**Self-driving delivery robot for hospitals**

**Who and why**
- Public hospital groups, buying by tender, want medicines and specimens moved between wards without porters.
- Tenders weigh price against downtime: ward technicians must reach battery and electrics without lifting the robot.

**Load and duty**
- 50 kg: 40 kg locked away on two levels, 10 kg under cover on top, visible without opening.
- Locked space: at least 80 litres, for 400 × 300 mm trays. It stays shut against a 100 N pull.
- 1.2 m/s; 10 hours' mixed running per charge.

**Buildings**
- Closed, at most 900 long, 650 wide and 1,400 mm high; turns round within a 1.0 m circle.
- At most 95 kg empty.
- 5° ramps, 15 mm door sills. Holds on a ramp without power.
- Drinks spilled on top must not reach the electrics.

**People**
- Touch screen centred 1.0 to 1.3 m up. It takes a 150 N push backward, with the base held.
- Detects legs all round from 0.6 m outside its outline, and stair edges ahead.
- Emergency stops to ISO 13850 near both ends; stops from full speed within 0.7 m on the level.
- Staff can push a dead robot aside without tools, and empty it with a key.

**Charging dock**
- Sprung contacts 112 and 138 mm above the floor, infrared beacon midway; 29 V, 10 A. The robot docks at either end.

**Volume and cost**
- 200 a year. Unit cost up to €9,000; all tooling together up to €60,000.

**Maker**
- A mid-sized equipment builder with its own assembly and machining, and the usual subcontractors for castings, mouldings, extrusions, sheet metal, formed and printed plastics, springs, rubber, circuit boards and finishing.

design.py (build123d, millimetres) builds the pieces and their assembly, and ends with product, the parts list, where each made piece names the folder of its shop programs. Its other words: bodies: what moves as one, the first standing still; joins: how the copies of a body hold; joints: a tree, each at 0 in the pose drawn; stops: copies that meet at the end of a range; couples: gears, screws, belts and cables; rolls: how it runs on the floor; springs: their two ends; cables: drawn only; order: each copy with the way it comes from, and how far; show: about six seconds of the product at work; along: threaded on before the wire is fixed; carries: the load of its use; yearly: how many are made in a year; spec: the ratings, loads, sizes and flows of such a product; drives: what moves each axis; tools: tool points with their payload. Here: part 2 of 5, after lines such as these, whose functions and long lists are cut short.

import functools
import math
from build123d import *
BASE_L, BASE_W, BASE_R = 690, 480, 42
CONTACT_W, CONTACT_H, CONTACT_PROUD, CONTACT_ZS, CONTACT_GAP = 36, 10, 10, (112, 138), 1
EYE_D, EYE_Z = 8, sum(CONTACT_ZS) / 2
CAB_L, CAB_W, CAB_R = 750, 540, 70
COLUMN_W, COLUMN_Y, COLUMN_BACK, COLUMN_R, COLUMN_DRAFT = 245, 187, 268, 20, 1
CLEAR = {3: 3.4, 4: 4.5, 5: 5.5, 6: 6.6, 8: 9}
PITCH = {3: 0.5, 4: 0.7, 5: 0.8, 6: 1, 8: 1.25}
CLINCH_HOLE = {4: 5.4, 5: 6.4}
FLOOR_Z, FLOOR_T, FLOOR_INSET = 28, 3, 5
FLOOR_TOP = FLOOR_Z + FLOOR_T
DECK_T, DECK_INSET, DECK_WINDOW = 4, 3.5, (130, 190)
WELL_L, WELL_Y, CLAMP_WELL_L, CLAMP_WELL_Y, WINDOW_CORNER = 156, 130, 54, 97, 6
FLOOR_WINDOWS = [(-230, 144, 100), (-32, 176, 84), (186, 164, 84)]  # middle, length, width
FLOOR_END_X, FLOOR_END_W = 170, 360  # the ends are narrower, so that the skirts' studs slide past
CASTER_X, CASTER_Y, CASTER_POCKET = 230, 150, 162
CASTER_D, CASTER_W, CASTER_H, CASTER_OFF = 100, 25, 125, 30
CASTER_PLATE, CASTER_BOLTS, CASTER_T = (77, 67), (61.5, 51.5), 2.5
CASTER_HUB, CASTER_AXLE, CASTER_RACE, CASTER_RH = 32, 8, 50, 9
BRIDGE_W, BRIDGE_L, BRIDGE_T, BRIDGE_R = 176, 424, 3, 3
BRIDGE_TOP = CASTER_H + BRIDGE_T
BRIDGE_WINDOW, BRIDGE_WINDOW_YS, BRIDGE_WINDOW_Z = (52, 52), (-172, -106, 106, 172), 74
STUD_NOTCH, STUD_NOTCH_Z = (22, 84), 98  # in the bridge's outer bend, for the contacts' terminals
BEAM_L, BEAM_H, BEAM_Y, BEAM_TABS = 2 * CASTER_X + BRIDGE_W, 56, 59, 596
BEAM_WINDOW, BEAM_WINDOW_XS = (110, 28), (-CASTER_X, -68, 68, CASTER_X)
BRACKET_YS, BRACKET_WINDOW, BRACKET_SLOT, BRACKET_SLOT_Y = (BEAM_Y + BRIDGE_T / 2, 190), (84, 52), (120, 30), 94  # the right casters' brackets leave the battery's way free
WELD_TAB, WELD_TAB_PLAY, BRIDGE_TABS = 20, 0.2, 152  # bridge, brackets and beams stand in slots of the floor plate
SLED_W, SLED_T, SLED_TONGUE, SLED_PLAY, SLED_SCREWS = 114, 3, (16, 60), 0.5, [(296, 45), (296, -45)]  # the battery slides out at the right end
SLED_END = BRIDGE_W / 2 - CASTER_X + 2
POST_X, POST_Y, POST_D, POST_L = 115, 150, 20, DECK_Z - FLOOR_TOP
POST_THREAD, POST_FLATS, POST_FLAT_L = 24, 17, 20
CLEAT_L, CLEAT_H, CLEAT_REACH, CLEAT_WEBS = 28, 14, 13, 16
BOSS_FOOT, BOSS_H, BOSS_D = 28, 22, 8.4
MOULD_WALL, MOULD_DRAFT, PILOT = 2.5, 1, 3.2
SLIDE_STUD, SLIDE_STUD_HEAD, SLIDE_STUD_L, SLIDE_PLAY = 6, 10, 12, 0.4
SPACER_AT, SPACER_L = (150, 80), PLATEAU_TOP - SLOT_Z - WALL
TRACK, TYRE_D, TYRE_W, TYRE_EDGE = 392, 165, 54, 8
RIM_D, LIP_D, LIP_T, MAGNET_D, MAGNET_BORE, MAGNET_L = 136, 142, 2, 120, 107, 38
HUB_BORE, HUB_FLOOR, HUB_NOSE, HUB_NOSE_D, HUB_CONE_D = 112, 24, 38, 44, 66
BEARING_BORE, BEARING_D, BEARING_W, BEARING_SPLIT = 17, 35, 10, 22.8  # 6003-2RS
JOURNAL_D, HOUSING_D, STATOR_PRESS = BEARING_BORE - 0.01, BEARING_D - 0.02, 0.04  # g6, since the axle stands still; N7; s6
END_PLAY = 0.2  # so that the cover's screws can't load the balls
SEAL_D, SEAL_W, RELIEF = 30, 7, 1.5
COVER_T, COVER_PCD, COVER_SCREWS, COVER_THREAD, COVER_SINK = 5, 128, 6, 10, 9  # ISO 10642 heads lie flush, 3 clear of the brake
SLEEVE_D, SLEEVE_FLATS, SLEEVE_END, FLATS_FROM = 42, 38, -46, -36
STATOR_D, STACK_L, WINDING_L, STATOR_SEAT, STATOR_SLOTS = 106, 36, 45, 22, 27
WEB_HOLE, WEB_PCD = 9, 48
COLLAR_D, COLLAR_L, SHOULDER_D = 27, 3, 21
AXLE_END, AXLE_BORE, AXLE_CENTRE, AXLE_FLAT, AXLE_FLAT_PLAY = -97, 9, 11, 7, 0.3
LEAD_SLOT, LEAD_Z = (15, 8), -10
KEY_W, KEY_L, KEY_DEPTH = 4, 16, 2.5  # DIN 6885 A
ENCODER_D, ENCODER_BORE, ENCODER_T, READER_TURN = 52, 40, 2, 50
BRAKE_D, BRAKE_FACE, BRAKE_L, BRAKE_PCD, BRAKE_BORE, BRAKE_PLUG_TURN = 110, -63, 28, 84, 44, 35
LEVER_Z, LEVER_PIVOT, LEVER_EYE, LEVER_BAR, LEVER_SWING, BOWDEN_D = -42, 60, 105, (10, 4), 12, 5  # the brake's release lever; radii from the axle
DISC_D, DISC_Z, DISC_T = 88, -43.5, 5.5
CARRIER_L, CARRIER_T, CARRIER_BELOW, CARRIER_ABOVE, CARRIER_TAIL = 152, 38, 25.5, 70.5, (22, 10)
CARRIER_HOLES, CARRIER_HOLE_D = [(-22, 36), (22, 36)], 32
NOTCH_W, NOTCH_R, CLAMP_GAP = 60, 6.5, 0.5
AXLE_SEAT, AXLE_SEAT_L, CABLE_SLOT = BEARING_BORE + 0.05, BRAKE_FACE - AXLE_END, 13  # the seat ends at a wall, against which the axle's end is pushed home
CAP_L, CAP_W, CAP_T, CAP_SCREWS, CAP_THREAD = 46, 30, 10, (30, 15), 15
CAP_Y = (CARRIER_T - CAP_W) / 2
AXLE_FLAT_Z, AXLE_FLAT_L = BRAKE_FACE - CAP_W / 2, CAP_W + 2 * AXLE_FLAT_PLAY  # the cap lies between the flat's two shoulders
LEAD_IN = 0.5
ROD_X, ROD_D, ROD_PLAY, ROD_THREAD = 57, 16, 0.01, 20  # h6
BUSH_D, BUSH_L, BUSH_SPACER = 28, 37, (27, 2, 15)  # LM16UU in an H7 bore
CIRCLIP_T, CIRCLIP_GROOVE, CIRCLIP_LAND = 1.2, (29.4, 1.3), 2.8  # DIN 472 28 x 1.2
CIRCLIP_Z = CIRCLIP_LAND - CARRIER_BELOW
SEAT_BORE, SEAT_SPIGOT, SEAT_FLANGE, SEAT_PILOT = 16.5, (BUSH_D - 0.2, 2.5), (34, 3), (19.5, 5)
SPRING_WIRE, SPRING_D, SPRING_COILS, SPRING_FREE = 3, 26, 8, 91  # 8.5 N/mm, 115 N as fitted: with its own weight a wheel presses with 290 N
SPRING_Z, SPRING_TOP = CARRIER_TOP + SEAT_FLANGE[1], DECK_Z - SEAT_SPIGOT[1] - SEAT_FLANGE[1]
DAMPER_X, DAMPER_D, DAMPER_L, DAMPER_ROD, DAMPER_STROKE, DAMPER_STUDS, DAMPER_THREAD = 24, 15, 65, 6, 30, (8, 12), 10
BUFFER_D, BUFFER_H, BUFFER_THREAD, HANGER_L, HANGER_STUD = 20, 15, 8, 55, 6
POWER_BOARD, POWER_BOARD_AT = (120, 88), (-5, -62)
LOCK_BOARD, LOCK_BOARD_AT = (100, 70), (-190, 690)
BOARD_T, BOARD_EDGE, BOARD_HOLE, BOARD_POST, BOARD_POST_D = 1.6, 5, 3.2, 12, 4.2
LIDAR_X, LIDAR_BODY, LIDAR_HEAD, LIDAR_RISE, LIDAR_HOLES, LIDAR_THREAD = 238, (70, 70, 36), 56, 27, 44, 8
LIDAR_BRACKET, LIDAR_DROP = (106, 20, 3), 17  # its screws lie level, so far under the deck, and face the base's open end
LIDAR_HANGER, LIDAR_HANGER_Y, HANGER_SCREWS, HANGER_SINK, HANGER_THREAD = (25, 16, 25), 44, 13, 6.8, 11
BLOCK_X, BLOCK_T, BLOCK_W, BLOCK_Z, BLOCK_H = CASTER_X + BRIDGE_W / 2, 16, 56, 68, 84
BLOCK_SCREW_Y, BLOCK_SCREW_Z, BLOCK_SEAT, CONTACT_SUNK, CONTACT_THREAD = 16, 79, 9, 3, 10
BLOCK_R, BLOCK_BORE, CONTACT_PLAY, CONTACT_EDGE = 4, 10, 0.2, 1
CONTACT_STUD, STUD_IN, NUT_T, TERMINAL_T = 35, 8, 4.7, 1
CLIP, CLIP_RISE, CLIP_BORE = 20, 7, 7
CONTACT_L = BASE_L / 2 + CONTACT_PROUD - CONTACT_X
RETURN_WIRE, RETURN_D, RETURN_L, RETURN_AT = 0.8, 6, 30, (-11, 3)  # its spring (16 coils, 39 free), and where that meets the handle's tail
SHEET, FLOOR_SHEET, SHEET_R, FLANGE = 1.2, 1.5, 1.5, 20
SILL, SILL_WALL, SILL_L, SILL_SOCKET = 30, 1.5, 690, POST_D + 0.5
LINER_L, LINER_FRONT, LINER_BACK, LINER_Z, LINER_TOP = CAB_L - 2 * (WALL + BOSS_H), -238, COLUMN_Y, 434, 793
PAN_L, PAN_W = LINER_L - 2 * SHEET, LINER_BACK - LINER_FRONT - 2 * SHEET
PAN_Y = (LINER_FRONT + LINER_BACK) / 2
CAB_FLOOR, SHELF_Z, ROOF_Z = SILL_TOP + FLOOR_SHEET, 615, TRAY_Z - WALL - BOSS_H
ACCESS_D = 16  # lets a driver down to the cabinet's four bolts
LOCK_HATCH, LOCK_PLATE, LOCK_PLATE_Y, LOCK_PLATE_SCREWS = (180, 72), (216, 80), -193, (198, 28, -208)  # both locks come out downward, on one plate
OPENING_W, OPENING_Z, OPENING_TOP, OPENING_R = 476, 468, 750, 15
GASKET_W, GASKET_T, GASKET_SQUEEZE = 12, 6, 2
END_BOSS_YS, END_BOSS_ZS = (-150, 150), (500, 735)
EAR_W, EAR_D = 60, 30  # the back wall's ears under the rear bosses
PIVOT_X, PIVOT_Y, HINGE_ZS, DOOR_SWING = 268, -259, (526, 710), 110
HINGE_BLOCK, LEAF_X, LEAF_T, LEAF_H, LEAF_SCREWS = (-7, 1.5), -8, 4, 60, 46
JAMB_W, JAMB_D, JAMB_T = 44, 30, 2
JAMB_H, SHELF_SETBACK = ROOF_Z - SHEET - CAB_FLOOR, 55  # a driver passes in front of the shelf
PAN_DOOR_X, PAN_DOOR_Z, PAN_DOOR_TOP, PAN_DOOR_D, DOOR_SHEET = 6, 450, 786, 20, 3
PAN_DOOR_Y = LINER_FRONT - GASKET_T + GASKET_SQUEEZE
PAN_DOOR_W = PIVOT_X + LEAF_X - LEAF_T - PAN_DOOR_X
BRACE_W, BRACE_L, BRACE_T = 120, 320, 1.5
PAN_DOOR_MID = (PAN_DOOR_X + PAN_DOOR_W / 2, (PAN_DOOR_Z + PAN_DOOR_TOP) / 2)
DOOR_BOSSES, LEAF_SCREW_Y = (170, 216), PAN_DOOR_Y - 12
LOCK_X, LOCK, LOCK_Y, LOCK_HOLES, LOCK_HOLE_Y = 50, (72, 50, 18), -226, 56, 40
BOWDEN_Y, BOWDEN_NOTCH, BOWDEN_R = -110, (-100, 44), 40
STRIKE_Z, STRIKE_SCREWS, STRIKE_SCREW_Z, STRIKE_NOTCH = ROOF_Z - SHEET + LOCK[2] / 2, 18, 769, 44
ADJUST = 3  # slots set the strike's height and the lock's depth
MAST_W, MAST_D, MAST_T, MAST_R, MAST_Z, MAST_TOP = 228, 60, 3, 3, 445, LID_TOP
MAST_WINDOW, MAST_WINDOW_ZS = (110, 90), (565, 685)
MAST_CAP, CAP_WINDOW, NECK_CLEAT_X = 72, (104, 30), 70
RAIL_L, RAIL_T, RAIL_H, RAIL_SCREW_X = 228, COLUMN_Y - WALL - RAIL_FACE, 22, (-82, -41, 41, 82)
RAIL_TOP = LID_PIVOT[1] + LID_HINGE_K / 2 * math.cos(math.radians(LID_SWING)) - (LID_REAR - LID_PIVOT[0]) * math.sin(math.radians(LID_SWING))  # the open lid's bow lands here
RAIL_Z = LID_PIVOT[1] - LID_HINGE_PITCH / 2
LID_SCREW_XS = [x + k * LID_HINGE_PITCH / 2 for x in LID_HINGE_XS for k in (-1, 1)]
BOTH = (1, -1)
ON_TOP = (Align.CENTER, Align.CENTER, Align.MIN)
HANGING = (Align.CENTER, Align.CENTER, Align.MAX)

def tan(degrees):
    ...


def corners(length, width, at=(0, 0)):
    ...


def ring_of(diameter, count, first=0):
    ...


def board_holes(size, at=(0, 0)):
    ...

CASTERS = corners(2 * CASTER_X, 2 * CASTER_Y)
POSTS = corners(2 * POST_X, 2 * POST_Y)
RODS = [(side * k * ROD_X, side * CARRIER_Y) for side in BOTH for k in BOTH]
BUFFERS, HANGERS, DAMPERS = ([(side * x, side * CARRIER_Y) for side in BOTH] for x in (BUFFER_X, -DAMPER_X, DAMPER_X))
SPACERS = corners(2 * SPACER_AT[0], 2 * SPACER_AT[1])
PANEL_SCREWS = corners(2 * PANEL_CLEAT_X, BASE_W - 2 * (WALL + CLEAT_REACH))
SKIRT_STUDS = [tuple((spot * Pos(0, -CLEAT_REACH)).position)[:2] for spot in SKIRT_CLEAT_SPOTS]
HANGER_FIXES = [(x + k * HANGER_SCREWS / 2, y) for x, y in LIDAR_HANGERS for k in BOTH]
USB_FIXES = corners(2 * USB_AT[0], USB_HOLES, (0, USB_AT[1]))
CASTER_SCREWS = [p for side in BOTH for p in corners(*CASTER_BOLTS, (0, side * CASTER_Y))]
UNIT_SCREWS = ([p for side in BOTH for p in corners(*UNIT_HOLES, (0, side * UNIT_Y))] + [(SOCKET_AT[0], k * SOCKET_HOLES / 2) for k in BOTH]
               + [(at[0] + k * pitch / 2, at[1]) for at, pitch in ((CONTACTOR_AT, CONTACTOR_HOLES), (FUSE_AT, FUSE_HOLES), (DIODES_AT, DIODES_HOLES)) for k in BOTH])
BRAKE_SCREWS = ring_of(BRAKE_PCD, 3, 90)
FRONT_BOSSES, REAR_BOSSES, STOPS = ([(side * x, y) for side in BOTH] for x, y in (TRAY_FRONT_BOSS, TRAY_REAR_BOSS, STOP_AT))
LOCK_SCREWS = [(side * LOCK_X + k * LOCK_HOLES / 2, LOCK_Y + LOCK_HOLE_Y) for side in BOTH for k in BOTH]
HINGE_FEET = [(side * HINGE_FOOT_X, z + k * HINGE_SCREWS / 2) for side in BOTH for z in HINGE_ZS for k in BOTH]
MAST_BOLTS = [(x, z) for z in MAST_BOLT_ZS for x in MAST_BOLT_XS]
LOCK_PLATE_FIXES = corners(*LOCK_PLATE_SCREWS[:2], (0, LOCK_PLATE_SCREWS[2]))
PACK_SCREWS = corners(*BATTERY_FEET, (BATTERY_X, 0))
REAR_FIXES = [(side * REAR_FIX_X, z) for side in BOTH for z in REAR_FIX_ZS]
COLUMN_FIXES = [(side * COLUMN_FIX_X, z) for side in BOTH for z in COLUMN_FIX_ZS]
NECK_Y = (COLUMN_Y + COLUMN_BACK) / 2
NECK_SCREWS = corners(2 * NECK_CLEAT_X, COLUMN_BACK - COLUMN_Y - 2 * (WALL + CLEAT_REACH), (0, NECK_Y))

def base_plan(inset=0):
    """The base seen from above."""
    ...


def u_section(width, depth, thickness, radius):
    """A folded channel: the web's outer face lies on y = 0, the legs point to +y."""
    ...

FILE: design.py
def folded_pan(length, width, depth, thickness):
    """A sheet on z = 0 with four flanges folded up and open corners."""
    radius = max(SHEET_R, thickness)
    relief = 2 * (radius + 2 * thickness)
    with BuildPart() as pan:
        with BuildSketch(Plane.XZ):
            add(u_section(length, depth, thickness, radius))
        extrude(amount=(width - relief) / 2, both=True)
        with BuildSketch(Plane.YZ):
            add(u_section(width, depth, thickness, radius))
        extrude(amount=(length - relief) / 2, both=True)
    return pan.part


def holes(*patterns):
    """Circles for (places, diameter) pairs."""
    with BuildSketch() as circles:
        for places, diameter in patterns:
            with Locations(places):
                Circle(diameter / 2)
    return circles.sketch


def make_floor_plate():
    with BuildPart() as plate:
        with BuildSketch():
            add(base_plan(FLOOR_INSET))
            with Locations(corners(2 * FLOOR_END_X + BASE_L, FLOOR_END_W + BASE_W)):
                Rectangle(BASE_L, BASE_W, mode=Mode.SUBTRACT)
            for length, y in ((WELL_L, WELL_Y), (CLAMP_WELL_L, CLAMP_WELL_Y)):  # for the wheels, and for their clamps to come off downward
                with Locations([(0, side * (y + BASE_W / 2)) for side in BOTH]):
                    RectangleRounded(length, BASE_W, WINDOW_CORNER, mode=Mode.SUBTRACT)
            for x, length, width in FLOOR_WINDOWS:
                with Locations((x, 0)):
                    RectangleRounded(length, width, 2 * WINDOW_CORNER, mode=Mode.SUBTRACT)
            add(holes((CASTERS, CASTER_POCKET)), mode=Mode.SUBTRACT)
            with Locations([(end * (x + CLEAT_L / 2), y) for end in BOTH for x, y in SKIRT_STUDS]):  # open slots for the skirts' studs
                SlotCenterToCenter(CLEAT_L, SLIDE_STUD + SLIDE_PLAY, mode=Mode.SUBTRACT)
            with Locations([p for end in BOTH for p in corners(BRIDGE_W - BRIDGE_T, BRIDGE_TABS, (end * CASTER_X, 0))]):
                Rectangle(BRIDGE_T + WELD_TAB_PLAY, WELD_TAB + WELD_TAB_PLAY, mode=Mode.SUBTRACT)
            with Locations(corners(BEAM_TABS, 2 * BEAM_Y)):
                Rectangle(WELD_TAB + WELD_TAB_PLAY, BRIDGE_T + WELD_TAB_PLAY, mode=Mode.SUBTRACT)
            add(holes((POSTS + RODS, CLEAR[8]), (BUFFERS, CLEAR[6]), (SLED_SCREWS, CLINCH_HOLE[5]), (PANEL_SCREWS, CLEAR[4])), mode=Mode.SUBTRACT)
        extrude(amount=FLOOR_T)
    return plate.part


BLOCK_NUTS = [(side * BLOCK_SCREW_Y, BLOCK_SCREW_Z) for side in BOTH]
BOARD_POSTS = board_holes(POWER_BOARD, POWER_BOARD_AT)


def make_battery_sled():
    """Slides between the beams until its tongue is under the bridge; its upright carries the right end's contacts."""
    with BuildPart() as sled:
        with BuildSketch(Plane.XZ):
            add(u_section(2 * BLOCK_X, STUD_NOTCH_Z - FLOOR_TOP, SLED_T, SLED_T))
        extrude(amount=SLED_W / 2, both=True)
        split(bisect_by=Plane.YZ.offset(SLED_END))
        with BuildSketch() as tongue:
            with Locations((SLED_END, 0)):
                Rectangle(*SLED_TONGUE, align=(Align.MAX, Align.CENTER))
            chamfer(tongue.vertices().group_by(Axis.X)[0], SLED_TONGUE[0] / 2)
        extrude(amount=SLED_T)
        with BuildSketch():
            add(holes((PACK_SCREWS, 6), (SLED_SCREWS, CLEAR[5])))
        extrude(amount=SLED_T, mode=Mode.SUBTRACT)
        with BuildSketch(Plane.YZ):
            add(holes(([(y, z - FLOOR_TOP) for y, z in BLOCK_NUTS], CLINCH_HOLE[5])))
        extrude(amount=BLOCK_X, mode=Mode.SUBTRACT)
    return sled.part


def make_bridge():
    """Carries the left end's casters under it and the electrics on top; its top face is z = 0."""
    foot = FLOOR_TOP - BRIDGE_TOP
    with BuildPart() as bridge:
        with BuildSketch(Plane((0, 0, 0), (1, 0, 0), (0, 1, 0))):
            add(u_section(BRIDGE_W, -foot, BRIDGE_T, BRIDGE_R))
        extrude(amount=BRIDGE_L / 2, both=True)
        with Locations([(x, y, foot) for x, y in corners(BRIDGE_W - BRIDGE_T, BRIDGE_TABS)]):
            Box(BRIDGE_T, WELD_TAB, FLOOR_T - 1, align=HANGING)
        with BuildSketch():
            add(holes((CASTER_SCREWS, 8), (UNIT_SCREWS, CLINCH_HOLE[4]), (BOARD_POSTS, BOARD_POST_D)))
        extrude(amount=-BRIDGE_T, mode=Mode.SUBTRACT)
        with BuildSketch(Plane.YZ):
            with Locations([(y, BRIDGE_WINDOW_Z - BRIDGE_TOP) for y in BRIDGE_WINDOW_YS]):
                RectangleRounded(*BRIDGE_WINDOW, 10)
        extrude(amount=BRIDGE_W, both=True, mode=Mode.SUBTRACT)
        with BuildSketch(Plane.YZ):
            add(holes(([(y, z - BRIDGE_TOP) for y, z in BLOCK_NUTS], CLINCH_HOLE[5])))
        extrude(amount=-BRIDGE_W, mode=Mode.SUBTRACT)
        with Locations((-BRIDGE_W / 2, 0)):
            Box(*STUD_NOTCH, BRIDGE_TOP - STUD_NOTCH_Z, align=(Align.MIN, Align.CENTER, Align.MAX), mode=Mode.SUBTRACT)
        with Locations([(0, side * BEAM_Y, foot) for side in BOTH]):  # it straddles the beams
            Box(BRIDGE_W, BRIDGE_T + WELD_TAB_PLAY, BEAM_H, align=ON_TOP, mode=Mode.SUBTRACT)
        with Locations((BRIDGE_W / 2, 0, foot)):  # for the sled's tongue
            Box(2 * BRIDGE_T, SLED_TONGUE[1] + 2 * SLED_PLAY, SLED_T + SLED_PLAY, align=ON_TOP, mode=Mode.SUBTRACT)
    return bridge.part


def make_caster_bracket():
    """A short length of the bridge's section for one right caster, welded to floor plate and beam; its top face is z = 0."""
    (inner, outer), foot = BRACKET_YS, FLOOR_TOP - BRIDGE_TOP
    with BuildPart() as bracket:
        with BuildSketch(Plane((0, inner, 0), (1, 0, 0), (0, 1, 0))):
            add(u_section(BRIDGE_W, -foot, BRIDGE_T, BRIDGE_R))
        extrude(amount=outer - inner)
        with Locations([(k * (BRIDGE_W - BRIDGE_T) / 2, BRIDGE_TABS / 2, foot) for k in BOTH]):
            Box(BRIDGE_T, WELD_TAB, FLOOR_T - 1, align=HANGING)
        with BuildSketch():
            add(holes((CASTER_SCREWS[:4], 8)))
            with Locations((0, BRACKET_SLOT_Y)):
                SlotOverall(*BRACKET_SLOT)
        extrude(amount=-BRIDGE_T, mode=Mode.SUBTRACT)
        with BuildSketch(Plane.YZ):
            with Locations(((inner + outer) / 2, BRIDGE_WINDOW_Z - BRIDGE_TOP)):
                RectangleRounded(*BRACKET_WINDOW, 20)
        extrude(amount=BRIDGE_W, both=True, mode=Mode.SUBTRACT)
    return bracket.part


def make_beam():
    """Runs from casters to casters, through the bridge, and guides the battery's sled; it stands on y = 0."""
    with BuildPart() as beam:
        with BuildSketch() as side:
            Rectangle(BEAM_L, BEAM_H, align=(Align.CENTER, Align.MIN))
            with GridLocations(BEAM_TABS, 0, 2, 1):
                Rectangle(WELD_TAB, FLOOR_T - 1, align=(Align.CENTER, Align.MAX))
            with Locations([(x, BEAM_H / 2) for x in BEAM_WINDOW_XS]):
                SlotOverall(*BEAM_WINDOW, mode=Mode.SUBTRACT)
        extrude(amount=BRIDGE_T)
    return beam.part


def make_deck():
    with BuildPart() as deck:
        with BuildSketch():
            add(base_plan(DECK_INSET))
            RectangleRounded(*DECK_WINDOW, 20, mode=Mode.SUBTRACT)
            lidars = [(end * LIDAR_X, 0) for end in BOTH]
            add(holes((lidars, LIDAR_HEAD + 2), (POSTS + RODS, CLEAR[8]), (HANGERS, CLEAR[6]), (DAMPERS, CLEAR[5]), (SPACERS, 4), (USB_FIXES, 3)), mode=Mode.SUBTRACT)
        extrude(amount=DECK_T)
        with Locations([(x, y, DECK_T) for x, y in HANGER_FIXES]):
            CounterSinkHole(CLEAR[3] / 2, HANGER_SINK / 2, counter_sink_angle=90)
    return deck.part


def blind_thread(size, depth):
    """The room that a tapped hole takes, below z = 0."""
    core, drilled = size - PITCH[size], depth + 3 * PITCH[size]
    return turned([(0, 0), (size, 0), (size, -depth), (core, -depth), (core, -drilled), (0, -drilled)])


def make_lidar_hanger():
    """Stays under the deck, z = 0, beside the lidar; the bracket is screwed to its +x face."""
    with BuildPart() as hanger:
        Box(*LIDAR_HANGER, align=HANGING)
        with GridLocations(HANGER_SCREWS, 0, 2, 1):
            add(blind_thread(3, LIDAR_THREAD), mode=Mode.SUBTRACT)
        with Locations(Location((LIDAR_HANGER[0] / 2, 0, -LIDAR_DROP), (0, 90, 0))):
            add(blind_thread(4, HANGER_THREAD), mode=Mode.SUBTRACT)
    return hanger.part


def make_lidar_bracket():
    """Comes out with its lidar. The lidar's top is held against the deck, which levels it, while the outer screws are tightened."""
    with BuildPart() as bracket:
        with BuildSketch():
            RectangleRounded(*LIDAR_BRACKET[:2], 3)
            add(holes(([(k * LIDAR_HOLES / 2, 0) for k in BOTH], CLEAR[3]), ([(k * LIDAR_HANGER_Y, 0) for k in BOTH], CLEAR[4])), mode=Mode.SUBTRACT)
        extrude(amount=LIDAR_BRACKET[2])
    return bracket.part


def make_post():
    with BuildPart() as post:
        Cylinder(POST_D / 2, POST_L, align=ON_TOP)
        chamfer(post.edges().filter_by(GeomType.CIRCLE), LEAD_IN)
        with Locations(Pos(0, 0, POST_L), Rot(180, 0, 0)):
            add(blind_thread(8, POST_THREAD), mode=Mode.SUBTRACT)
        with Locations([(0, side * (POST_FLATS + POST_D) / 2, POST_L / 2) for side in BOTH]):  # spanner flats
            Box(POST_D, POST_D, POST_FLAT_L, mode=Mode.SUBTRACT)
    return post.part


def core_pin(length):
    """The hole for a tapping screw; it opens toward z = 0 by its draft."""
    return turned([(0, 0), (PILOT + 2 * length * tan(MOULD_DRAFT / 2), 0), (PILOT, length), (0, length)])


def make_cleat():
    """Bonded to a cover by its back, y = 0, and screwed through its eye."""
    with BuildPart() as cleat:
        with BuildSketch():
            Rectangle(CLEAT_L, MOULD_WALL, align=(Align.CENTER, Align.MAX))
            for side in BOTH:  # two webs spread from the eye to the back
                root, tip, half = side * CLEAT_WEBS / 2, side * MOULD_WALL, 0.55 * MOULD_WALL
                Polygon((root + half, -half), (root - half, -half), (tip - half, -CLEAT_REACH), (tip + half, -CLEAT_REACH), align=None)
            with Locations((0, -CLEAT_REACH)):
                Circle(BOSS_D / 2)
        extrude(amount=CLEAT_H, taper=MOULD_DRAFT)
        with Locations((0, -CLEAT_REACH)):
            add(core_pin(CLEAT_H), mode=Mode.SUBTRACT)
    return cleat.part


def make_boss():
    """Bonded to a cover by its foot, z = 0."""
    with BuildPart() as boss:
        with BuildSketch():
            Circle(BOSS_FOOT / 2)
        extrude(amount=MOULD_WALL, taper=MOULD_DRAFT)
        with BuildSketch():
            Circle(BOSS_D / 2 + BOSS_H * tan(MOULD_DRAFT))
        extrude(amount=BOSS_H, taper=MOULD_DRAFT)
        fillet([e for e in boss.edges().filter_by(GeomType.CIRCLE) if abs(e.arc_center.Z - MOULD_WALL) < 0.01 and e.radius < BOSS_D], MOULD_WALL / 3)
        for turn in (0, 90):  # gussets
            for z, reach, thick in ((MOULD_WALL, BOSS_FOOT - 3, 1.8), (BOSS_H - 6, BOSS_D + 2, 1.3)):
                with BuildSketch(Plane.XY.offset(z)):
                    Rectangle(reach, thick, rotation=turn)
            loft()
        add(core_pin(BOSS_H), mode=Mode.SUBTRACT)
    return boss.part


def make_contact_block():
    """Lies on its back; y is the height above its lower edge."""
    with BuildPart() as block:
        Box(BLOCK_W, BLOCK_H, BLOCK_T, align=(Align.CENTER, Align.MIN, Align.MIN))
        fillet(block.edges().filter_by(Axis.Z), BLOCK_R)
        with BuildSketch(Plane.XY.offset(BLOCK_T)):
            with Locations([(0, z - BLOCK_Z) for z in CONTACT_ZS]):
                SlotOverall(CONTACT_W + CONTACT_PLAY, CONTACT_H + CONTACT_PLAY)
        extrude(amount=-CONTACT_SUNK, mode=Mode.SUBTRACT)
        with Locations([(0, z - BLOCK_Z, BLOCK_T) for z in CONTACT_ZS]):
            Hole(CLEAR[5] / 2)
        with Locations((0, EYE_Z - BLOCK_Z, BLOCK_T)):
            Hole(EYE_D / 2)
        with Locations([(side * BLOCK_SCREW_Y, BLOCK_SCREW_Z - BLOCK_Z, BLOCK_T) for side in BOTH]):
            CounterBoreHole(CLEAR[5] / 2, BLOCK_BORE / 2, BLOCK_T - BLOCK_SEAT)
    return block.part


def make_contact():
    with BuildPart() as contact:
        with BuildSketch():
            SlotOverall(CONTACT_W, CONTACT_H)
        extrude(amount=CONTACT_L)
        chamfer(contact.faces().sort_by(Axis.Z)[-1].edges(), CONTACT_EDGE)
        with Locations(Rot(180, 0, 0)):
            Hole(2.5, CONTACT_THREAD)
            Hole((5 - PITCH[5]) / 2, CONTACT_THREAD + 3 * PITCH[5])
    return contact.part


def bare_board(size):
    with BuildPart() as board:
        with BuildSketch():
            Rectangle(*size)
            add(holes((board_holes(size), BOARD_HOLE)), mode=Mode.SUBTRACT)
        extrude(amount=BOARD_T)
    return board.part


def make_power_board():
    return bare_board(POWER_BOARD)


def make_lock_board():
    return bare_board(LOCK_BOARD)


# ================================================================ drive unit
def turned(outline):
    """A solid of revolution about z from (diameter, z) points."""
    with BuildPart() as part:
        with BuildSketch(Plane.XZ):
            Polygon(*[(d / 2, z) for d, z in outline], align=None)
        revolve(axis=Axis.Z)
    return part.part


def tube(outer, bore, start, end):
    return turned([(bore, start), (outer, start), (outer, end), (bore, end)])


C, RIM_END, AXLE_NOSE = LEAD_IN, TYRE_W / 2, HUB_FLOOR + BEARING_W
AXLE_OUTSIDE = [(BEARING_BORE - 2 * C, AXLE_END), (JOURNAL_D, AXLE_END + C), (JOURNAL_D, -HUB_FLOOR), (SHOULDER_D, -HUB_FLOOR), (SHOULDER_D, -STACK_L / 2 - COLLAR_L),
                (COLLAR_D, -STACK_L / 2 - COLLAR_L), (COLLAR_D, -STACK_L / 2), (STATOR_SEAT + STATOR_PRESS, -STACK_L / 2), (STATOR_SEAT + STATOR_PRESS, STACK_L / 2), (SHOULDER_D, STACK_L / 2 + 2 * C),
                (SHOULDER_D, HUB_FLOOR), (JOURNAL_D, HUB_FLOOR), (JOURNAL_D, AXLE_NOSE - C), (BEARING_BORE - 2 * C, AXLE_NOSE)]
HUB_OUTSIDE = [(RIM_D - 2 * C, -RIM_END), (RIM_D, C - RIM_END), (RIM_D, RIM_END), (LIP_D, RIM_END), (LIP_D, RIM_END + LIP_T), (HUB_CONE_D, RIM_END + LIP_T), (HUB_NOSE_D, HUB_NOSE)]
HUB_INSIDE = [(MAGNET_D + 2 * C, -RIM_END), (MAGNET_D, C - RIM_END), (MAGNET_D, MAGNET_L / 2), (HUB_BORE, MAGNET_L / 2), (HUB_BORE, HUB_FLOOR), (BEARING_D + 2 * C, HUB_FLOOR),
              (HOUSING_D, HUB_FLOOR + C), (HOUSING_D, AXLE_NOSE), (SEAL_D, AXLE_NOSE), (SEAL_D, AXLE_NOSE + RELIEF)]
SPIGOT_D = MAGNET_D - 0.15
COVER_OUTSIDE = [(SLEEVE_D - 2 * C, SLEEVE_END), (SLEEVE_D, SLEEVE_END + C), (SLEEVE_D, -RIM_END - COVER_T), (LIP_D, -RIM_END - COVER_T), (LIP_D, -RIM_END), (SPIGOT_D, -RIM_END),
                 (SPIGOT_D, -HUB_FLOOR - C), (SPIGOT_D - 2 * C, -HUB_FLOOR)]
COVER_INSIDE = [(BEARING_D + 2 * C, -HUB_FLOOR), (HOUSING_D, -HUB_FLOOR - C), (HOUSING_D, -AXLE_NOSE - END_PLAY), (SEAL_D, -AXLE_NOSE - END_PLAY), (SEAL_D, SLEEVE_END + C), (SEAL_D + 2 * C, SLEEVE_END)]
COVER_HOLES = ring_of(COVER_PCD, COVER_SCREWS)


def make_axle():
    """Stands still; the motor's cable comes in through its bore, and its cores turn out through the slot and are potted there. Its flat faces +y."""
    with BuildPart() as axle:
        add(turned([(0, AXLE_END), *AXLE_OUTSIDE, (0, AXLE_NOSE)]))
        with Locations(Location((0, 0, AXLE_END), (180, 0, 0))):
            CounterSinkHole(AXLE_BORE / 2, AXLE_CENTRE / 2, -AXLE_END, counter_sink_angle=60)
        with Locations((0, AXLE_FLAT, AXLE_FLAT_Z)):
            Box(COLLAR_D, COLLAR_D, AXLE_FLAT_L, align=(Align.CENTER, Align.MIN, Align.CENTER), mode=Mode.SUBTRACT)
        with BuildSketch(Plane.XZ.offset(-STATOR_SEAT / 2)):
            SlotOverall(KEY_L, KEY_W, rotation=90)
        extrude(amount=KEY_DEPTH, mode=Mode.SUBTRACT)
        with BuildSketch(Plane.XZ):
            with Locations((0, LEAD_Z)):
                SlotOverall(*LEAD_SLOT, rotation=90)
        extrude(amount=COLLAR_D, mode=Mode.SUBTRACT)
    return axle.part


def make_hub():
    with BuildPart() as hub:
        add(turned([*HUB_OUTSIDE, (0, HUB_NOSE), (0, AXLE_NOSE + RELIEF), *reversed(HUB_INSIDE)]))
        with Locations([Location((x, y, -RIM_END), (180, 0, 0)) for x, y in COVER_HOLES]):
            Hole(2, COVER_THREAD)
            Hole((4 - PITCH[4]) / 2, COVER_THREAD + 3 * PITCH[4])
    return hub.part


def make_hub_cover():
    """Its sleeve holds the seal, and turns the brake's disc by two flats."""
    with BuildPart() as cover:
        add(turned(COVER_OUTSIDE + COVER_INSIDE))
        with Locations([Location((x, y, -RIM_END - COVER_T), (180, 0, 0)) for x, y in COVER_HOLES]):
            CounterSinkHole(CLEAR[4] / 2, COVER_SINK / 2, COVER_T, counter_sink_angle=90)
        with Locations([(0, side * (SLEEVE_FLATS + SLEEVE_D) / 2, FLATS_FROM) for side in BOTH]):
            Box(SLEEVE_D, SLEEVE_D, SLEEVE_D, align=HANGING, mode=Mode.SUBTRACT)
    return cover.part


CAP_HOLES = corners(*CAP_SCREWS)
NOTCH_TOP = CLAMP_GAP - AXLE_FLAT


def axle_slot(width):
    """Open downward, round about the axle."""
    with BuildSketch() as slot:
        with Locations((0, -BEARING_BORE / 2)):
            SlotCenterToCenter(BEARING_BORE, width, rotation=90)
    return slot.sketch


def carrier_outline():
    half, tail, heel = CARRIER_L / 2, -CARRIER_L / 2 - CARRIER_TAIL[0], CARRIER_TAIL[1] - CARRIER_BELOW
    with BuildSketch() as outline:
        Polygon((tail, -CARRIER_BELOW), (half, -CARRIER_BELOW), (half, CARRIER_ABOVE), (-half, CARRIER_ABOVE), (-half, heel), (tail, heel), align=None)
        fillet(outline.vertices().sort_by_distance((-half, heel))[0], NOTCH_R)
        with Locations((0, NOTCH_TOP - CARRIER_BELOW)):
            RectangleRounded(NOTCH_W, 2 * CARRIER_BELOW, NOTCH_R, mode=Mode.SUBTRACT)
        add(axle_slot(CABLE_SLOT), mode=Mode.SUBTRACT)
    return outline.sketch

def make_carrier():
    """Slides on the two rods; its tail meets the lower buffer. The axle comes in from +y, along the line through its origin."""
    with BuildPart() as carrier:
        with BuildSketch(Plane.XZ):
            add(carrier_outline())
            add(holes((BRAKE_SCREWS, CLEAR[4]), (CARRIER_HOLES, CARRIER_HOLE_D)), mode=Mode.SUBTRACT)
        extrude(amount=CARRIER_T / 2, both=True)
        with BuildSketch(Plane.XZ.offset(-CARRIER_T / 2)):
            add(axle_slot(AXLE_SEAT))
        extrude(amount=AXLE_SEAT_L, mode=Mode.SUBTRACT)
        with GridLocations(2 * ROD_X, 0, 2, 1):
            with Locations((0, 0, CARRIER_ABOVE)):
                CounterSinkHole(BUSH_D / 2, BUSH_D / 2 + LEAD_IN, counter_sink_angle=90)
            with Locations((0, 0, CIRCLIP_Z)):
                Cylinder(CIRCLIP_GROOVE[0] / 2, CIRCLIP_GROOVE[1], align=ON_TOP, mode=Mode.SUBTRACT)
        with Locations([Location((x, y + CAP_Y, NOTCH_TOP), (180, 0, 0)) for x, y in CAP_HOLES]):
            add(blind_thread(6, CAP_THREAD), mode=Mode.SUBTRACT)
        with Locations((DAMPER_X, 0, CARRIER_ABOVE)):
            add(blind_thread(5, DAMPER_THREAD), mode=Mode.SUBTRACT)
    return carrier.part


def make_guide_rod():
    """Stands between floor plate and deck; its screws are tightened with the carrier on, which sets the pair parallel."""
    with BuildPart() as rod:
        Cylinder((ROD_D - ROD_PLAY) / 2, POST_L, align=ON_TOP)
        chamfer(rod.edges().filter_by(GeomType.CIRCLE), LEAD_IN)
        with Locations(Pos(0, 0, POST_L), Rot(180, 0, 0)):
            add(blind_thread(8, ROD_THREAD), mode=Mode.SUBTRACT)
    return rod.part


def make_bush_spacer():
    outer, wall, length = BUSH_SPACER
    return tube(outer, outer - 2 * wall, 0, length)


SEAT_TOP = SEAT_FLANGE[1] + SEAT_PILOT[1]
SEAT_OUTSIDE = [(SEAT_SPIGOT[0] - 2 * C, -SEAT_SPIGOT[1]), (SEAT_SPIGOT[0], C - SEAT_SPIGOT[1]), (SEAT_SPIGOT[0], 0), (SEAT_FLANGE[0], 0), SEAT_FLANGE, (SEAT_PILOT[0], SEAT_FLANGE[1]),
                (SEAT_PILOT[0], SEAT_TOP - C), (SEAT_PILOT[0] - 2 * C, SEAT_TOP)]


def make_spring_seat():
    """Keeps a spring's end off the rod; the lower one also shuts the bushes into their bore."""
    return turned([(SEAT_BORE, -SEAT_SPIGOT[1]), *SEAT_OUTSIDE, (SEAT_BORE, SEAT_TOP)])


def make_wheel_spring():
    return tube(SPRING_D, SPRING_D - 2 * SPRING_WIRE, 0, SPRING_TOP - SPRING_Z)


def make_release_spring():
    return tube(RETURN_D, RETURN_D - 2 * RETURN_WIRE, 0, RETURN_L)


def make_clamp_cap():
    with BuildPart() as cap:
        with BuildSketch():
            RectangleRounded(CAP_L, CAP_W, 3)
            add(holes((CAP_HOLES, CLEAR[6])), mode=Mode.SUBTRACT)
        extrude(amount=CAP_T)
    return cap.part


# ================================================================ cabinet frame, doors and mast
def make_sill():
    """The posts pass its lower wall and bear on the upper one, whose top is z = 0."""
    with BuildPart() as sill:
        with BuildSketch(Plane.YZ):
            with Locations((0, -SILL / 2)):
                RectangleRounded(SILL, SILL, 2 * SILL_WALL)
                RectangleRounded(SILL - 2 * SILL_WALL, SILL - 2 * SILL_WALL, SILL_WALL, mode=Mode.SUBTRACT)
        extrude(amount=SILL_L / 2, both=True)
        with Locations([Location((side * POST_X, 0, -SILL), (180, 0, 0)) for side in BOTH]):
            CounterBoreHole(CLEAR[8] / 2, SILL_SOCKET / 2, SILL / 2)
    return sill.part


def make_liner():
    """The cabinet's front, with the opening, and its two ends."""
    with BuildPart() as liner:
        with BuildSketch(Plane((0, LINER_FRONT, LINER_Z))):
            add(u_section(LINER_L, LINER_BACK + FLANGE - LINER_FRONT, SHEET, SHEET_R))
        extrude(amount=LINER_TOP - LINER_Z)
        with BuildSketch(Plane.XZ):
            with Locations((0, (OPENING_Z + OPENING_TOP) / 2)):
                RectangleRounded(OPENING_W, OPENING_TOP - OPENING_Z, OPENING_R)
            with Locations([(side * LOCK_X, LINER_TOP) for side in BOTH]):
                RectangleRounded(STRIKE_NOTCH, 2 * (LINER_TOP - ROOF_Z), 4)
            add(holes((HINGE_FEET, CLEAR[4])))
        extrude(amount=CAB_W, mode=Mode.SUBTRACT)
        with BuildSketch(Plane.YZ):
            add(holes(([(y, z) for y in END_BOSS_YS for z in END_BOSS_ZS], CLEAR[4])))
        extrude(amount=CAB_L, both=True, mode=Mode.SUBTRACT)
        with BuildSketch(Plane.YZ):  # the key's cable sweeps in over the roof
            with Locations((BOWDEN_NOTCH[0], LINER_TOP)):
                RectangleRounded(BOWDEN_NOTCH[1], 2 * (LINER_TOP - ROOF_Z), 4)
        extrude(amount=-CAB_L, mode=Mode.SUBTRACT)
    return liner.part


def make_back_wall():
    relief = SHEET_R + 2 * SHEET
    with BuildPart() as wall:
        with BuildSketch(Plane((0, LINER_BACK - SHEET, LINER_Z))):
            add(u_section(PAN_L, FLANGE + SHEET, SHEET, SHEET_R))
        extrude(amount=ROOF_Z - LINER_Z)
        for x, y in REAR_BOSSES:  # ears, between relief cuts
            with Locations((x, LINER_BACK, ROOF_Z)):
                Box(EAR_W + 2 * relief, FLANGE, relief, align=HANGING, mode=Mode.SUBTRACT)
            with BuildSketch(Plane((x, LINER_BACK - SHEET, ROOF_Z - FLANGE), (0, 0, 1), (-1, 0, 0))):
                add(u_section(2 * FLANGE, EAR_D, SHEET, SHEET_R))
                split(bisect_by=Plane.YZ)
            extrude(amount=EAR_W / 2, both=True)
            with Locations((x, y, ROOF_Z)):
                Hole(CLEAR[4] / 2, SHEET)
        with BuildSketch(Plane.XZ):
            add(holes((MAST_BOLTS + REAR_FIXES, 5), (board_holes(LOCK_BOARD, LOCK_BOARD_AT), BOARD_POST_D)))
        extrude(amount=-CAB_W, mode=Mode.SUBTRACT)
    return wall.part


def in_pan(places, setback=0):
    """Floor, shelf and roof lie on their faces, as they are folded."""
    return [(x, PAN_Y + setback / 2 - y) for x, y in places]


def cabinet_pan(*patterns, sheet=SHEET, setback=0):
    with BuildPart() as pan:
        add(folded_pan(PAN_L, PAN_W - setback, FLANGE, sheet))
        with BuildSketch():
            add(holes(*[(in_pan(places, setback), d) for places, d in patterns]))
        extrude(amount=sheet, mode=Mode.SUBTRACT)
    return pan.part


def make_cabinet_floor():
    return cabinet_pan((POSTS, CLEAR[8]), sheet=FLOOR_SHEET)


def make_shelf():
    return cabinet_pan((POSTS, ACCESS_D), setback=SHELF_SETBACK)


def make_cabinet_roof():
    with BuildPart() as roof:
        add(cabinet_pan((POSTS, ACCESS_D), (FRONT_BOSSES, CLEAR[4]), (LOCK_PLATE_FIXES, CLINCH_HOLE[4])))
        with BuildSketch():
            with Locations(in_pan([(0, LOCK_PLATE_Y)])):
                RectangleRounded(*LOCK_HATCH, WINDOW_CORNER / 2)
        extrude(amount=SHEET, mode=Mode.SUBTRACT)
    return roof.part


def make_lock_plate():
    """Both locks are set and linked on it at the bench; it then closes the roof's hatch."""
    with BuildPart() as plate:
        with BuildSketch():
            with Locations((0, LOCK_PLATE_Y)):
                RectangleRounded(*LOCK_PLATE, WINDOW_CORNER)
            with Locations([(side * POST_X, -POST_Y) for side in BOTH]):  # clear of the roof's plugs
                RectangleRounded(2 * POST_X - LOCK_HATCH[0] - 6, 60, WINDOW_CORNER, mode=Mode.SUBTRACT)
            add(holes((LOCK_PLATE_FIXES, CLEAR[4])), mode=Mode.SUBTRACT)
            with Locations(LOCK_SCREWS):
                SlotCenterToCenter(ADJUST, CLEAR[4], rotation=90, mode=Mode.SUBTRACT)
        extrude(amount=JAMB_T)
    return plate.part


def make_gasket():
    with BuildPart() as gasket:
        with BuildSketch():
            RectangleRounded(OPENING_W + 2 * GASKET_W, OPENING_TOP - OPENING_Z + 2 * GASKET_W, OPENING_R + GASKET_W)
            RectangleRounded(OPENING_W, OPENING_TOP - OPENING_Z, OPENING_R, mode=Mode.SUBTRACT)
        extrude(amount=GASKET_T)
    return gasket.part


def make_jamb():
    """A channel behind a door's hinges; its legs lead their torque into the floor and the roof."""
    with BuildPart() as jamb:
        with BuildSketch():
            add(u_section(JAMB_W, JAMB_D, JAMB_T, JAMB_T))
        extrude(amount=JAMB_H)
        with Locations((0, 0, JAMB_H)):  # room for the roof's flange
            Box(2 * JAMB_W, 6 * JAMB_T, FLANGE, align=HANGING, mode=Mode.SUBTRACT)
        with BuildSketch(Plane.XZ):
            add(holes(([(0, z - CAB_FLOOR) for x, z in HINGE_FEET if x > 0], CLINCH_HOLE[4])))
        extrude(amount=-JAMB_T, mode=Mode.SUBTRACT)
    return jamb.part


LEAF_HOLES = [(z - PAN_DOOR_MID[1] + k * LEAF_SCREWS / 2, PAN_DOOR_Y - LEAF_SCREW_Y) for z in HINGE_ZS for k in BOTH]


def make_door_pan():
    """The door's metal inside; turned over, it serves the other door."""
    x0, z0 = PAN_DOOR_MID
    with BuildPart() as pan:
        add(folded_pan(PAN_DOOR_W, PAN_DOOR_TOP - PAN_DOOR_Z, PAN_DOOR_D, DOOR_SHEET))
        with BuildSketch():
            add(holes((corners(*DOOR_BOSSES), CLEAR[4])))
            with Locations(corners(STRIKE_SCREWS, 2 * (STRIKE_SCREW_Z - z0), (LOCK_X - x0, 0))):
                SlotCenterToCenter(ADJUST, CLEAR[3], rotation=90)
        extrude(amount=DOOR_SHEET, mode=Mode.SUBTRACT)
        with BuildSketch(Plane.YZ):
            add(holes((LEAF_HOLES, CLINCH_HOLE[4])))
        extrude(amount=PAN_DOOR_W, mode=Mode.SUBTRACT)
    return pan.part


def make_door_brace():
    """Welded into a door's pan, it closes a box that keeps the free corner from being peeled open."""
    with BuildPart() as brace:
        with BuildSketch(Plane.XZ):
            add(u_section(BRACE_W, PAN_DOOR_D - DOOR_SHEET, BRACE_T, BRACE_T))
        extrude(amount=BRACE_L / 2, both=True)
    return brace.part


def make_mast():
    """A channel whose top is folded over."""
    relief = MAST_R + 2 * MAST_T
    with BuildPart() as mast:
        with BuildSketch(Plane((0, COLUMN_Y, MAST_Z))):
            add(u_section(MAST_W, MAST_D, MAST_T, MAST_R))
        extrude(amount=MAST_TOP - relief - MAST_Z)
        with BuildSketch(Plane((0, COLUMN_Y, MAST_Z), (0, 0, 1), (-1, 0, 0))):
            add(u_section(2 * (MAST_TOP - MAST_Z), MAST_CAP, MAST_T, MAST_R))
            split(bisect_by=Plane.YZ)
        extrude(amount=MAST_W / 2 - relief, both=True)
        with BuildSketch(Plane.XZ):
            add(holes((MAST_BOLTS + COLUMN_FIXES + [(x, RAIL_Z) for x in RAIL_SCREW_X], CLEAR[5])))
            with Locations([(0, z) for z in MAST_WINDOW_ZS]):
                RectangleRounded(*MAST_WINDOW, 20)
        extrude(amount=-CAB_W, mode=Mode.SUBTRACT)
        with BuildSketch(Plane.XY.offset(MAST_TOP)):
            add(holes((NECK_SCREWS, CLEAR[4])))
            with Locations((0, NECK_Y)):
                RectangleRounded(*CAP_WINDOW, 10)
        extrude(amount=-MAST_T, mode=Mode.SUBTRACT)
    return mast.part


def make_hinge_rail():
    """Carries the lid's hinges, and stops the open lid on its top face; y = 0 is the line of its screws."""
    with BuildPart() as rail:
        with Locations((0, RAIL_TOP - RAIL_Z - RAIL_H / 2)):
            Box(RAIL_L, RAIL_H, RAIL_T, align=ON_TOP)
        with BuildSketch():
            add(holes(([(x, 0) for x in LID_SCREW_XS], 6), ([(x, 0) for x in RAIL_SCREW_X], 5)))
        extrude(amount=RAIL_T, mode=Mode.SUBTRACT)
    return rail.part


# ================================================================ bought: fasteners
KEY_AF = {3: 2, 4: 2.5, 5: 3, 6: 4, 8: 5}


def socketed(outline, top, size):
    with BuildPart() as screw:
        add(turned(outline))
        with BuildSketch(Plane.XY.offset(top)):
            RegularPolygon(KEY_AF[size] / 2, 6, major_radius=False)
        extrude(amount=-size / 3, mode=Mode.SUBTRACT)
    return screw.part


def shank(size, length):
    return [(0, -length), (size - 1, -length), (size, 0.5 - length)]


@functools.cache
def cap_screw(size, length):  # ISO 4762
    head = {3: 5.5, 4: 7, 5: 8.5, 6: 10, 8: 13}[size]
    return socketed([*shank(size, length), (size, 0), (head, 0), (head, 0.9 * size), (0.9 * head, size), (0, size)], size, size)


@functools.cache
def button_screw(size, length):  # ISO 7380
    head, high = {3: 5.7, 4: 7.6, 5: 9.5, 6: 10.5, 8: 14}[size], 0.55 * size
    return socketed([*shank(size, length), (size, 0), (head, 0), (head, 0.15 * high), (0.8 * head, 0.6 * high), (0.45 * head, high), (0, high)], high, size)


@functools.cache
def sunk_screw(size, length):  # ISO 10642
    return socketed([*shank(size, length), (size, -0.62 * size), (2.24 * size, 0), (0, 0)], 0, size)


@functools.cache
def tapping_screw(length):  # 4.2, pan head
    return socketed([(0, -length), (0.8, -length), (4.2, 3.4 - length), (4.2, 0), (8, 0), (8, 2), (5.2, 3.5), (0, 3.5)], 3.5, 4)


def hexagon(flats, length, thread, depth):
    """A nut or standoff on z = 0, tapped from both ends."""
    with BuildPart() as part:
        with BuildSketch():
            RegularPolygon(flats / 2, 6, major_radius=False)
        extrude(amount=length)
        with Locations(Location((0, 0, length)), Rot(180, 0, 0)):
            Hole(thread / 2, depth)
    return part.part


def lock_nut(size, flats, body, high):  # ISO 7040
    with BuildPart() as nut:
        add(hexagon(flats, body, size, body))
        add(turned([(size, body), (0.94 * flats, body), (0.8 * flats, high), (size, high)]))
    return nut.part


@functools.cache
def clinch_nut(size):
    hole, body = CLINCH_HOLE[size], {4: 7.9, 5: 8.7}[size]
    return turned([(size, -0.9), (hole, -0.9), (hole, 0), (body, 0), (body, 2), (size, 2)])


def make_hole_plug():
    """Its head lies on the sheet, z = 0; six fingers wedge behind it."""
    shank, barb, bore, deep = ACCESS_D - 0.1, ACCESS_D + 0.7, ACCESS_D - 2.4, 9
    with BuildPart() as plug:
        add(turned([(0, 0), (bore, 0), (bore, -deep), (shank - 1, -deep), (barb, -3.8), (shank, -0.4), (shank, 0), (20, 0), (20, 1.2), (0, 1.5)]))
        with Locations((0, 0, -0.8)):
            with PolarLocations(ACCESS_D / 2, 6):
                Box(ACCESS_D / 2, 1.8, deep, align=HANGING, mode=Mode.SUBTRACT)
    return plug.part


def make_cable_clip():
    """Sticks on by z = 0; the cable runs along x."""
    with BuildPart() as clip:
        with BuildSketch():
            RectangleRounded(CLIP, CLIP, 2)
        extrude(amount=2)
        with BuildSketch(Plane.YZ):
            with Locations((0, CLIP_RISE)):
                RectangleRounded(CLIP_BORE + 3, 2 * CLIP_RISE - 3, 1)
                Circle(CLIP_BORE / 2, mode=Mode.SUBTRACT)
        extrude(amount=4, both=True)
    return clip.part


def make_spacer():
    with BuildPart() as spacer:
        add(hexagon(8, SPACER_L, 4, 10))
        add(turned([*shank(4, 8), (4, 10), (0, 10)]))
    return spacer.part


def make_slide_stud():
    """Screwed home in a cleat, z = 0; its shoulder slides into a slot of the floor plate."""
    neck = FLOOR_T + SLIDE_PLAY
    return socketed([(0, -SLIDE_STUD_L), (0.8, -SLIDE_STUD_L), (4.2, 3.4 - SLIDE_STUD_L), (4.2, 0), (SLIDE_STUD, 0), (SLIDE_STUD, neck), (SLIDE_STUD_HEAD - 1, neck), (SLIDE_STUD_HEAD, neck + 1),
                     (SLIDE_STUD_HEAD - 2, neck + 2.5), (0, neck + 2.5)], neck + 2.5, 4)


def make_hanger():
    """Its stud points to -z."""
    with BuildPart() as hanger:
        add(hexagon(10, HANGER_L, 6, 12))
        add(turned([*shank(6, HANGER_STUD), (6, 12), (0, 12)]))
    return hanger.part


def make_ring_terminal():
    with BuildPart() as terminal:
        with BuildSketch():
            Circle(5)
            Rectangle(10, 5, align=(Align.MIN, Align.CENTER))
            Circle(2.65, mode=Mode.SUBTRACT)
        extrude(amount=TERMINAL_T)
        with Locations(Location((8, 0, 3), (0, 90, 0))):
            Cylinder(3, 12, align=ON_TOP)
    return terminal.part


# ================================================================ bought: running gear
def make_caster_plate():
    crown = CASTER_T + CASTER_RH + CASTER_T
    with BuildPart() as plate:
        with BuildSketch():
            RectangleRounded(*CASTER_PLATE, 6)
            add(holes((corners(*CASTER_BOLTS), 8.2)), mode=Mode.SUBTRACT)
        extrude(amount=-CASTER_T)
        add(turned([(0, -crown - 2.6), (10, -crown - 2.6), (15, -crown - 0.2), (10, -crown - 0.2), (10, -6.5), (0.92 * CASTER_RACE, -6.5), (0.72 * CASTER_RACE, -CASTER_T), (0, -CASTER_T)]))  # upper race, king pin
    return plate.part


CASTER_HUB_AT = (-CASTER_OFF, 0, CASTER_D / 2 - CASTER_H)


def make_caster_fork():
    top = -CASTER_T - CASTER_RH
    with BuildPart() as fork:
        with BuildSketch(Plane((0, 0, top), (0, -1, 0), (1, 0, 0))):
            add(u_section(CASTER_HUB + 2 * CASTER_T, CASTER_H, CASTER_T, 1.5 * CASTER_T))
        extrude(amount=CASTER_D, both=True)
        with BuildSketch(Plane.XZ):
            with Locations((-CASTER_OFF, CASTER_HUB_AT[2])):
                Circle(1.3 * CASTER_AXLE)
            with Locations((0, top - CASTER_RH / 2)):
                Rectangle(CASTER_RACE, CASTER_RH)
            make_hull()
        extrude(amount=CASTER_D, both=True, mode=Mode.INTERSECT)
        add(turned([(0, top), (CASTER_RACE, top), (0.92 * CASTER_RACE, top + 4.8), (0, top + 4.8)]))  # lower race
        with Locations((0, 0, top)):
            Cylinder(5.1, 3 * CASTER_RH, mode=Mode.SUBTRACT)
        with Locations(Location(CASTER_HUB_AT, (90, 0, 0))):
            Cylinder(CASTER_AXLE / 2, CASTER_HUB + 2 * CASTER_T)
        for side in BOTH:  # the axle bolt's head and nut
            with BuildSketch(Plane((-CASTER_OFF, side * (CASTER_HUB / 2 + CASTER_T), CASTER_HUB_AT[2]), (1, 0, 0), (0, side, 0))):
                RegularPolygon(6.5, 6, major_radius=False)
            extrude(amount=5)
    return fork.part


def make_caster_wheel():
    with BuildPart() as wheel:
        with Locations(Location(CASTER_HUB_AT, (90, 0, 0))):
            Cylinder(CASTER_D / 2, CASTER_W)
        fillet(wheel.edges().filter_by(GeomType.CIRCLE), 4)
        with Locations([Location((-CASTER_OFF, side * CASTER_W / 2, CASTER_HUB_AT[2]), (90, 0, 0)) for side in BOTH]):
            Cylinder(CASTER_D / 3, 0.6 * CASTER_W, mode=Mode.SUBTRACT)
        with Locations(Location(CASTER_HUB_AT, (90, 0, 0))):
            Cylinder(9, CASTER_HUB - 0.4)
            Hole(CASTER_AXLE / 2 + 0.1)
    return wheel.part


def make_tyre():
    with BuildPart() as tyre:
        Cylinder(TYRE_D / 2, TYRE_W)
        fillet(tyre.edges().filter_by(GeomType.CIRCLE), TYRE_EDGE)
        Hole(RIM_D / 2)
        for side in BOTH:  # tread grooves
            add(tube(TYRE_D + 2, TYRE_D - 4, side * 7 - 1, side * 7 + 1), mode=Mode.SUBTRACT)
    return tyre.part


def make_stator():
    """Hub, web and toothed stack with its coils."""
    half, yoke = STACK_L / 2, 62
    with BuildPart() as stator:
        add(turned([(STATOR_SEAT, -half), (34, -half), (34, -2), (yoke, -2), (yoke, -half), (yoke + 10, -half), (yoke + 10, half), (yoke, half), (yoke, 3), (34, 3), (34, half), (STATOR_SEAT, half)]))
        with BuildSketch():
            with PolarLocations(yoke / 2 + 2, STATOR_SLOTS):
                Rectangle((STATOR_D - yoke) / 2, 9, align=(Align.MIN, Align.CENTER))
            Circle(STATOR_D / 2, mode=Mode.INTERSECT)
        extrude(amount=half, both=True)
        add(turned([(74, -half), (76, -WINDING_L / 2), (98, -WINDING_L / 2), (101, -half), (101, half), (98, WINDING_L / 2), (76, WINDING_L / 2), (74, half)]))
        Box(KEY_W, STATOR_SEAT / 2 + KEY_W - KEY_DEPTH + 0.3, STACK_L, align=(Align.CENTER, Align.MIN, Align.CENTER), mode=Mode.SUBTRACT)
        with BuildSketch(Plane.XZ):  # the leads reach the coils here
            with Locations((0, LEAD_Z)):
                SlotOverall(*LEAD_SLOT, rotation=90)
        extrude(amount=20, mode=Mode.SUBTRACT)
        with PolarLocations(WEB_PCD / 2, 3, -90):  # and the encoder through the web
            Hole(WEB_HOLE / 2)
    return stator.part


def make_magnet_ring():
    with BuildPart() as ring:
        add(tube(MAGNET_D - 0.04, MAGNET_BORE, -MAGNET_L / 2, MAGNET_L / 2))
        with PolarLocations(MAGNET_BORE / 2, 30):  # gaps between the poles
            Box(6, 1, MAGNET_L, mode=Mode.SUBTRACT)
    return ring.part


def make_key():
    with BuildPart() as key:
        with BuildSketch(Plane.XZ.offset(KEY_DEPTH - STATOR_SEAT / 2)):
            SlotOverall(KEY_L, KEY_W, rotation=90)
        extrude(amount=-KEY_W)
    return key.part


def make_encoder_reader():
    with BuildPart() as reader:
        with Locations(Rot(0, 0, READER_TURN) * Pos(0, -(ENCODER_D + ENCODER_BORE) / 4, 3)):
            Box(16, 10, HUB_FLOOR - ENCODER_T - 3.8, align=ON_TOP)
    return reader.part


def make_seal():
    return turned([(BEARING_BORE, 0), (SEAL_D, 0), (SEAL_D, SEAL_W), (SEAL_D - 3, SEAL_W), (SEAL_D - 3, 2), (BEARING_BORE + 3, 2), (BEARING_BORE + 3, SEAL_W - 1), (BEARING_BORE, SEAL_W - 1)])


BRAKE_TAPS = [(x, -y) for x, y in BRAKE_SCREWS]
LEVER_PLACE, BRAKE_PLUG = Pos(0, -LEVER_PIVOT, LEVER_Z), Rot(0, 0, -BRAKE_PLUG_TURN) * Pos(0, -BRAKE_D / 2, BRAKE_FACE + 9)


def make_brake():
    """Coil body, armature and friction flange, with room for the disc between the last two."""
    with BuildPart() as brake:
        add(tube(BRAKE_D, BRAKE_BORE, BRAKE_FACE, BRAKE_FACE + BRAKE_L))
        add(tube(BRAKE_D, BRAKE_BORE, DISC_Z - 0.1, DISC_Z + DISC_T + 0.1), mode=Mode.SUBTRACT)
        with Locations([(x, y, DISC_Z + DISC_T / 2) for x, y in ring_of((BRAKE_D + DISC_D) / 2, 3, 90)]):
            Cylinder(4, DISC_T + 1)
        with Locations((0, 1 - BRAKE_D / 2, LEVER_Z)):  # the lever's fork
            Box(LEVER_BAR[0] + 8, 18, 14, align=(Align.CENTER, Align.MAX, Align.CENTER))
        for swing in (0, LEVER_SWING / 2, LEVER_SWING):
            with Locations(LEVER_PLACE * Rot(swing, 0, 0) * Pos(0, LEVER_BAR[1])):
                Box(LEVER_BAR[0] + 0.2, LEVER_EYE, LEVER_BAR[1], align=(Align.CENTER, Align.MAX, Align.CENTER), mode=Mode.SUBTRACT)
        with Locations(LEVER_PLACE * Rot(0, 90, 0)):
            Cylinder(1, LEVER_BAR[0] + 2)
        with BuildSketch(Plane.XY.offset(BRAKE_FACE)):  # the release cable's abutment
            with Locations((0, -(LEVER_EYE + BRAKE_D / 2) / 2)):
                SlotCenterToCenter(LEVER_EYE - BRAKE_D / 2, 14, rotation=90)
            add(holes(([(0, -LEVER_EYE)], BOWDEN_D + 0.5)), mode=Mode.SUBTRACT)
        extrude(amount=4)
        with Locations(BRAKE_PLUG):
            Box(12, 12, 10)
        with Locations([Location((x, y, BRAKE_FACE), (180, 0, 0)) for x, y in BRAKE_TAPS]):
            Hole(2, 10)
    return brake.part


def make_brake_lever():
    """Pulled toward the abutment, it draws the armature off the disc; its pin runs along x through the origin."""
    reach = LEVER_EYE - LEVER_PIVOT
    with BuildPart() as lever:
        with Locations((0, LEVER_BAR[1] / 2)):
            Box(LEVER_BAR[0], reach + 2 * LEVER_BAR[1], LEVER_BAR[1], align=(Align.CENTER, Align.MAX, Align.CENTER))
        with Locations(Rot(0, 90, 0)):
            Hole(1.03)
    return lever.part


def make_brake_disc():
    with BuildPart() as disc:
        with BuildSketch(Plane.XY.offset(DISC_Z)):
            Circle(DISC_D / 2)
            with BuildSketch(mode=Mode.SUBTRACT):
                Circle(SLEEVE_D / 2 + 0.05)
                Rectangle(DISC_D, SLEEVE_FLATS + 0.1, mode=Mode.INTERSECT)
        extrude(amount=DISC_T)
    return disc.part


def make_ball_bush():
    with BuildPart() as bush:
        Cylinder(BUSH_D / 2, BUSH_L, align=ON_TOP)
        chamfer(bush.edges().filter_by(GeomType.CIRCLE), LEAD_IN)
        Hole(ROD_D / 2 + 0.02)
    return bush.part


def make_circlip():
    outer, wide, gap, lug = CIRCLIP_GROOVE[0] / 2, 2.9, 5.4, 4.8
    eyes = [(side * (gap + lug) / 2, 0.7 * lug - outer) for side in BOTH]
    with BuildPart() as ring:
        with BuildSketch():
            Circle(outer)
            with Locations((0, -0.2 * wide)):
                Circle(outer - 0.8 * wide, mode=Mode.SUBTRACT)
            add(holes((eyes, lug + 0.4)))
            Circle(outer, mode=Mode.INTERSECT)
            Rectangle(gap, 2 * outer, align=(Align.CENTER, Align.MAX), mode=Mode.SUBTRACT)
            add(holes((eyes, 2)), mode=Mode.SUBTRACT)
        extrude(amount=CIRCLIP_T)
    return ring.part


def make_damper_body():
    """Its stud goes into the carrier's top, z = 0."""
    return turned([*shank(5, DAMPER_STUDS[0]), (5, 0), (DAMPER_D, 0), (DAMPER_D, DAMPER_L), (DAMPER_ROD + 0.1, DAMPER_L), (DAMPER_ROD + 0.1, DAMPER_ROD), (0, DAMPER_ROD)])
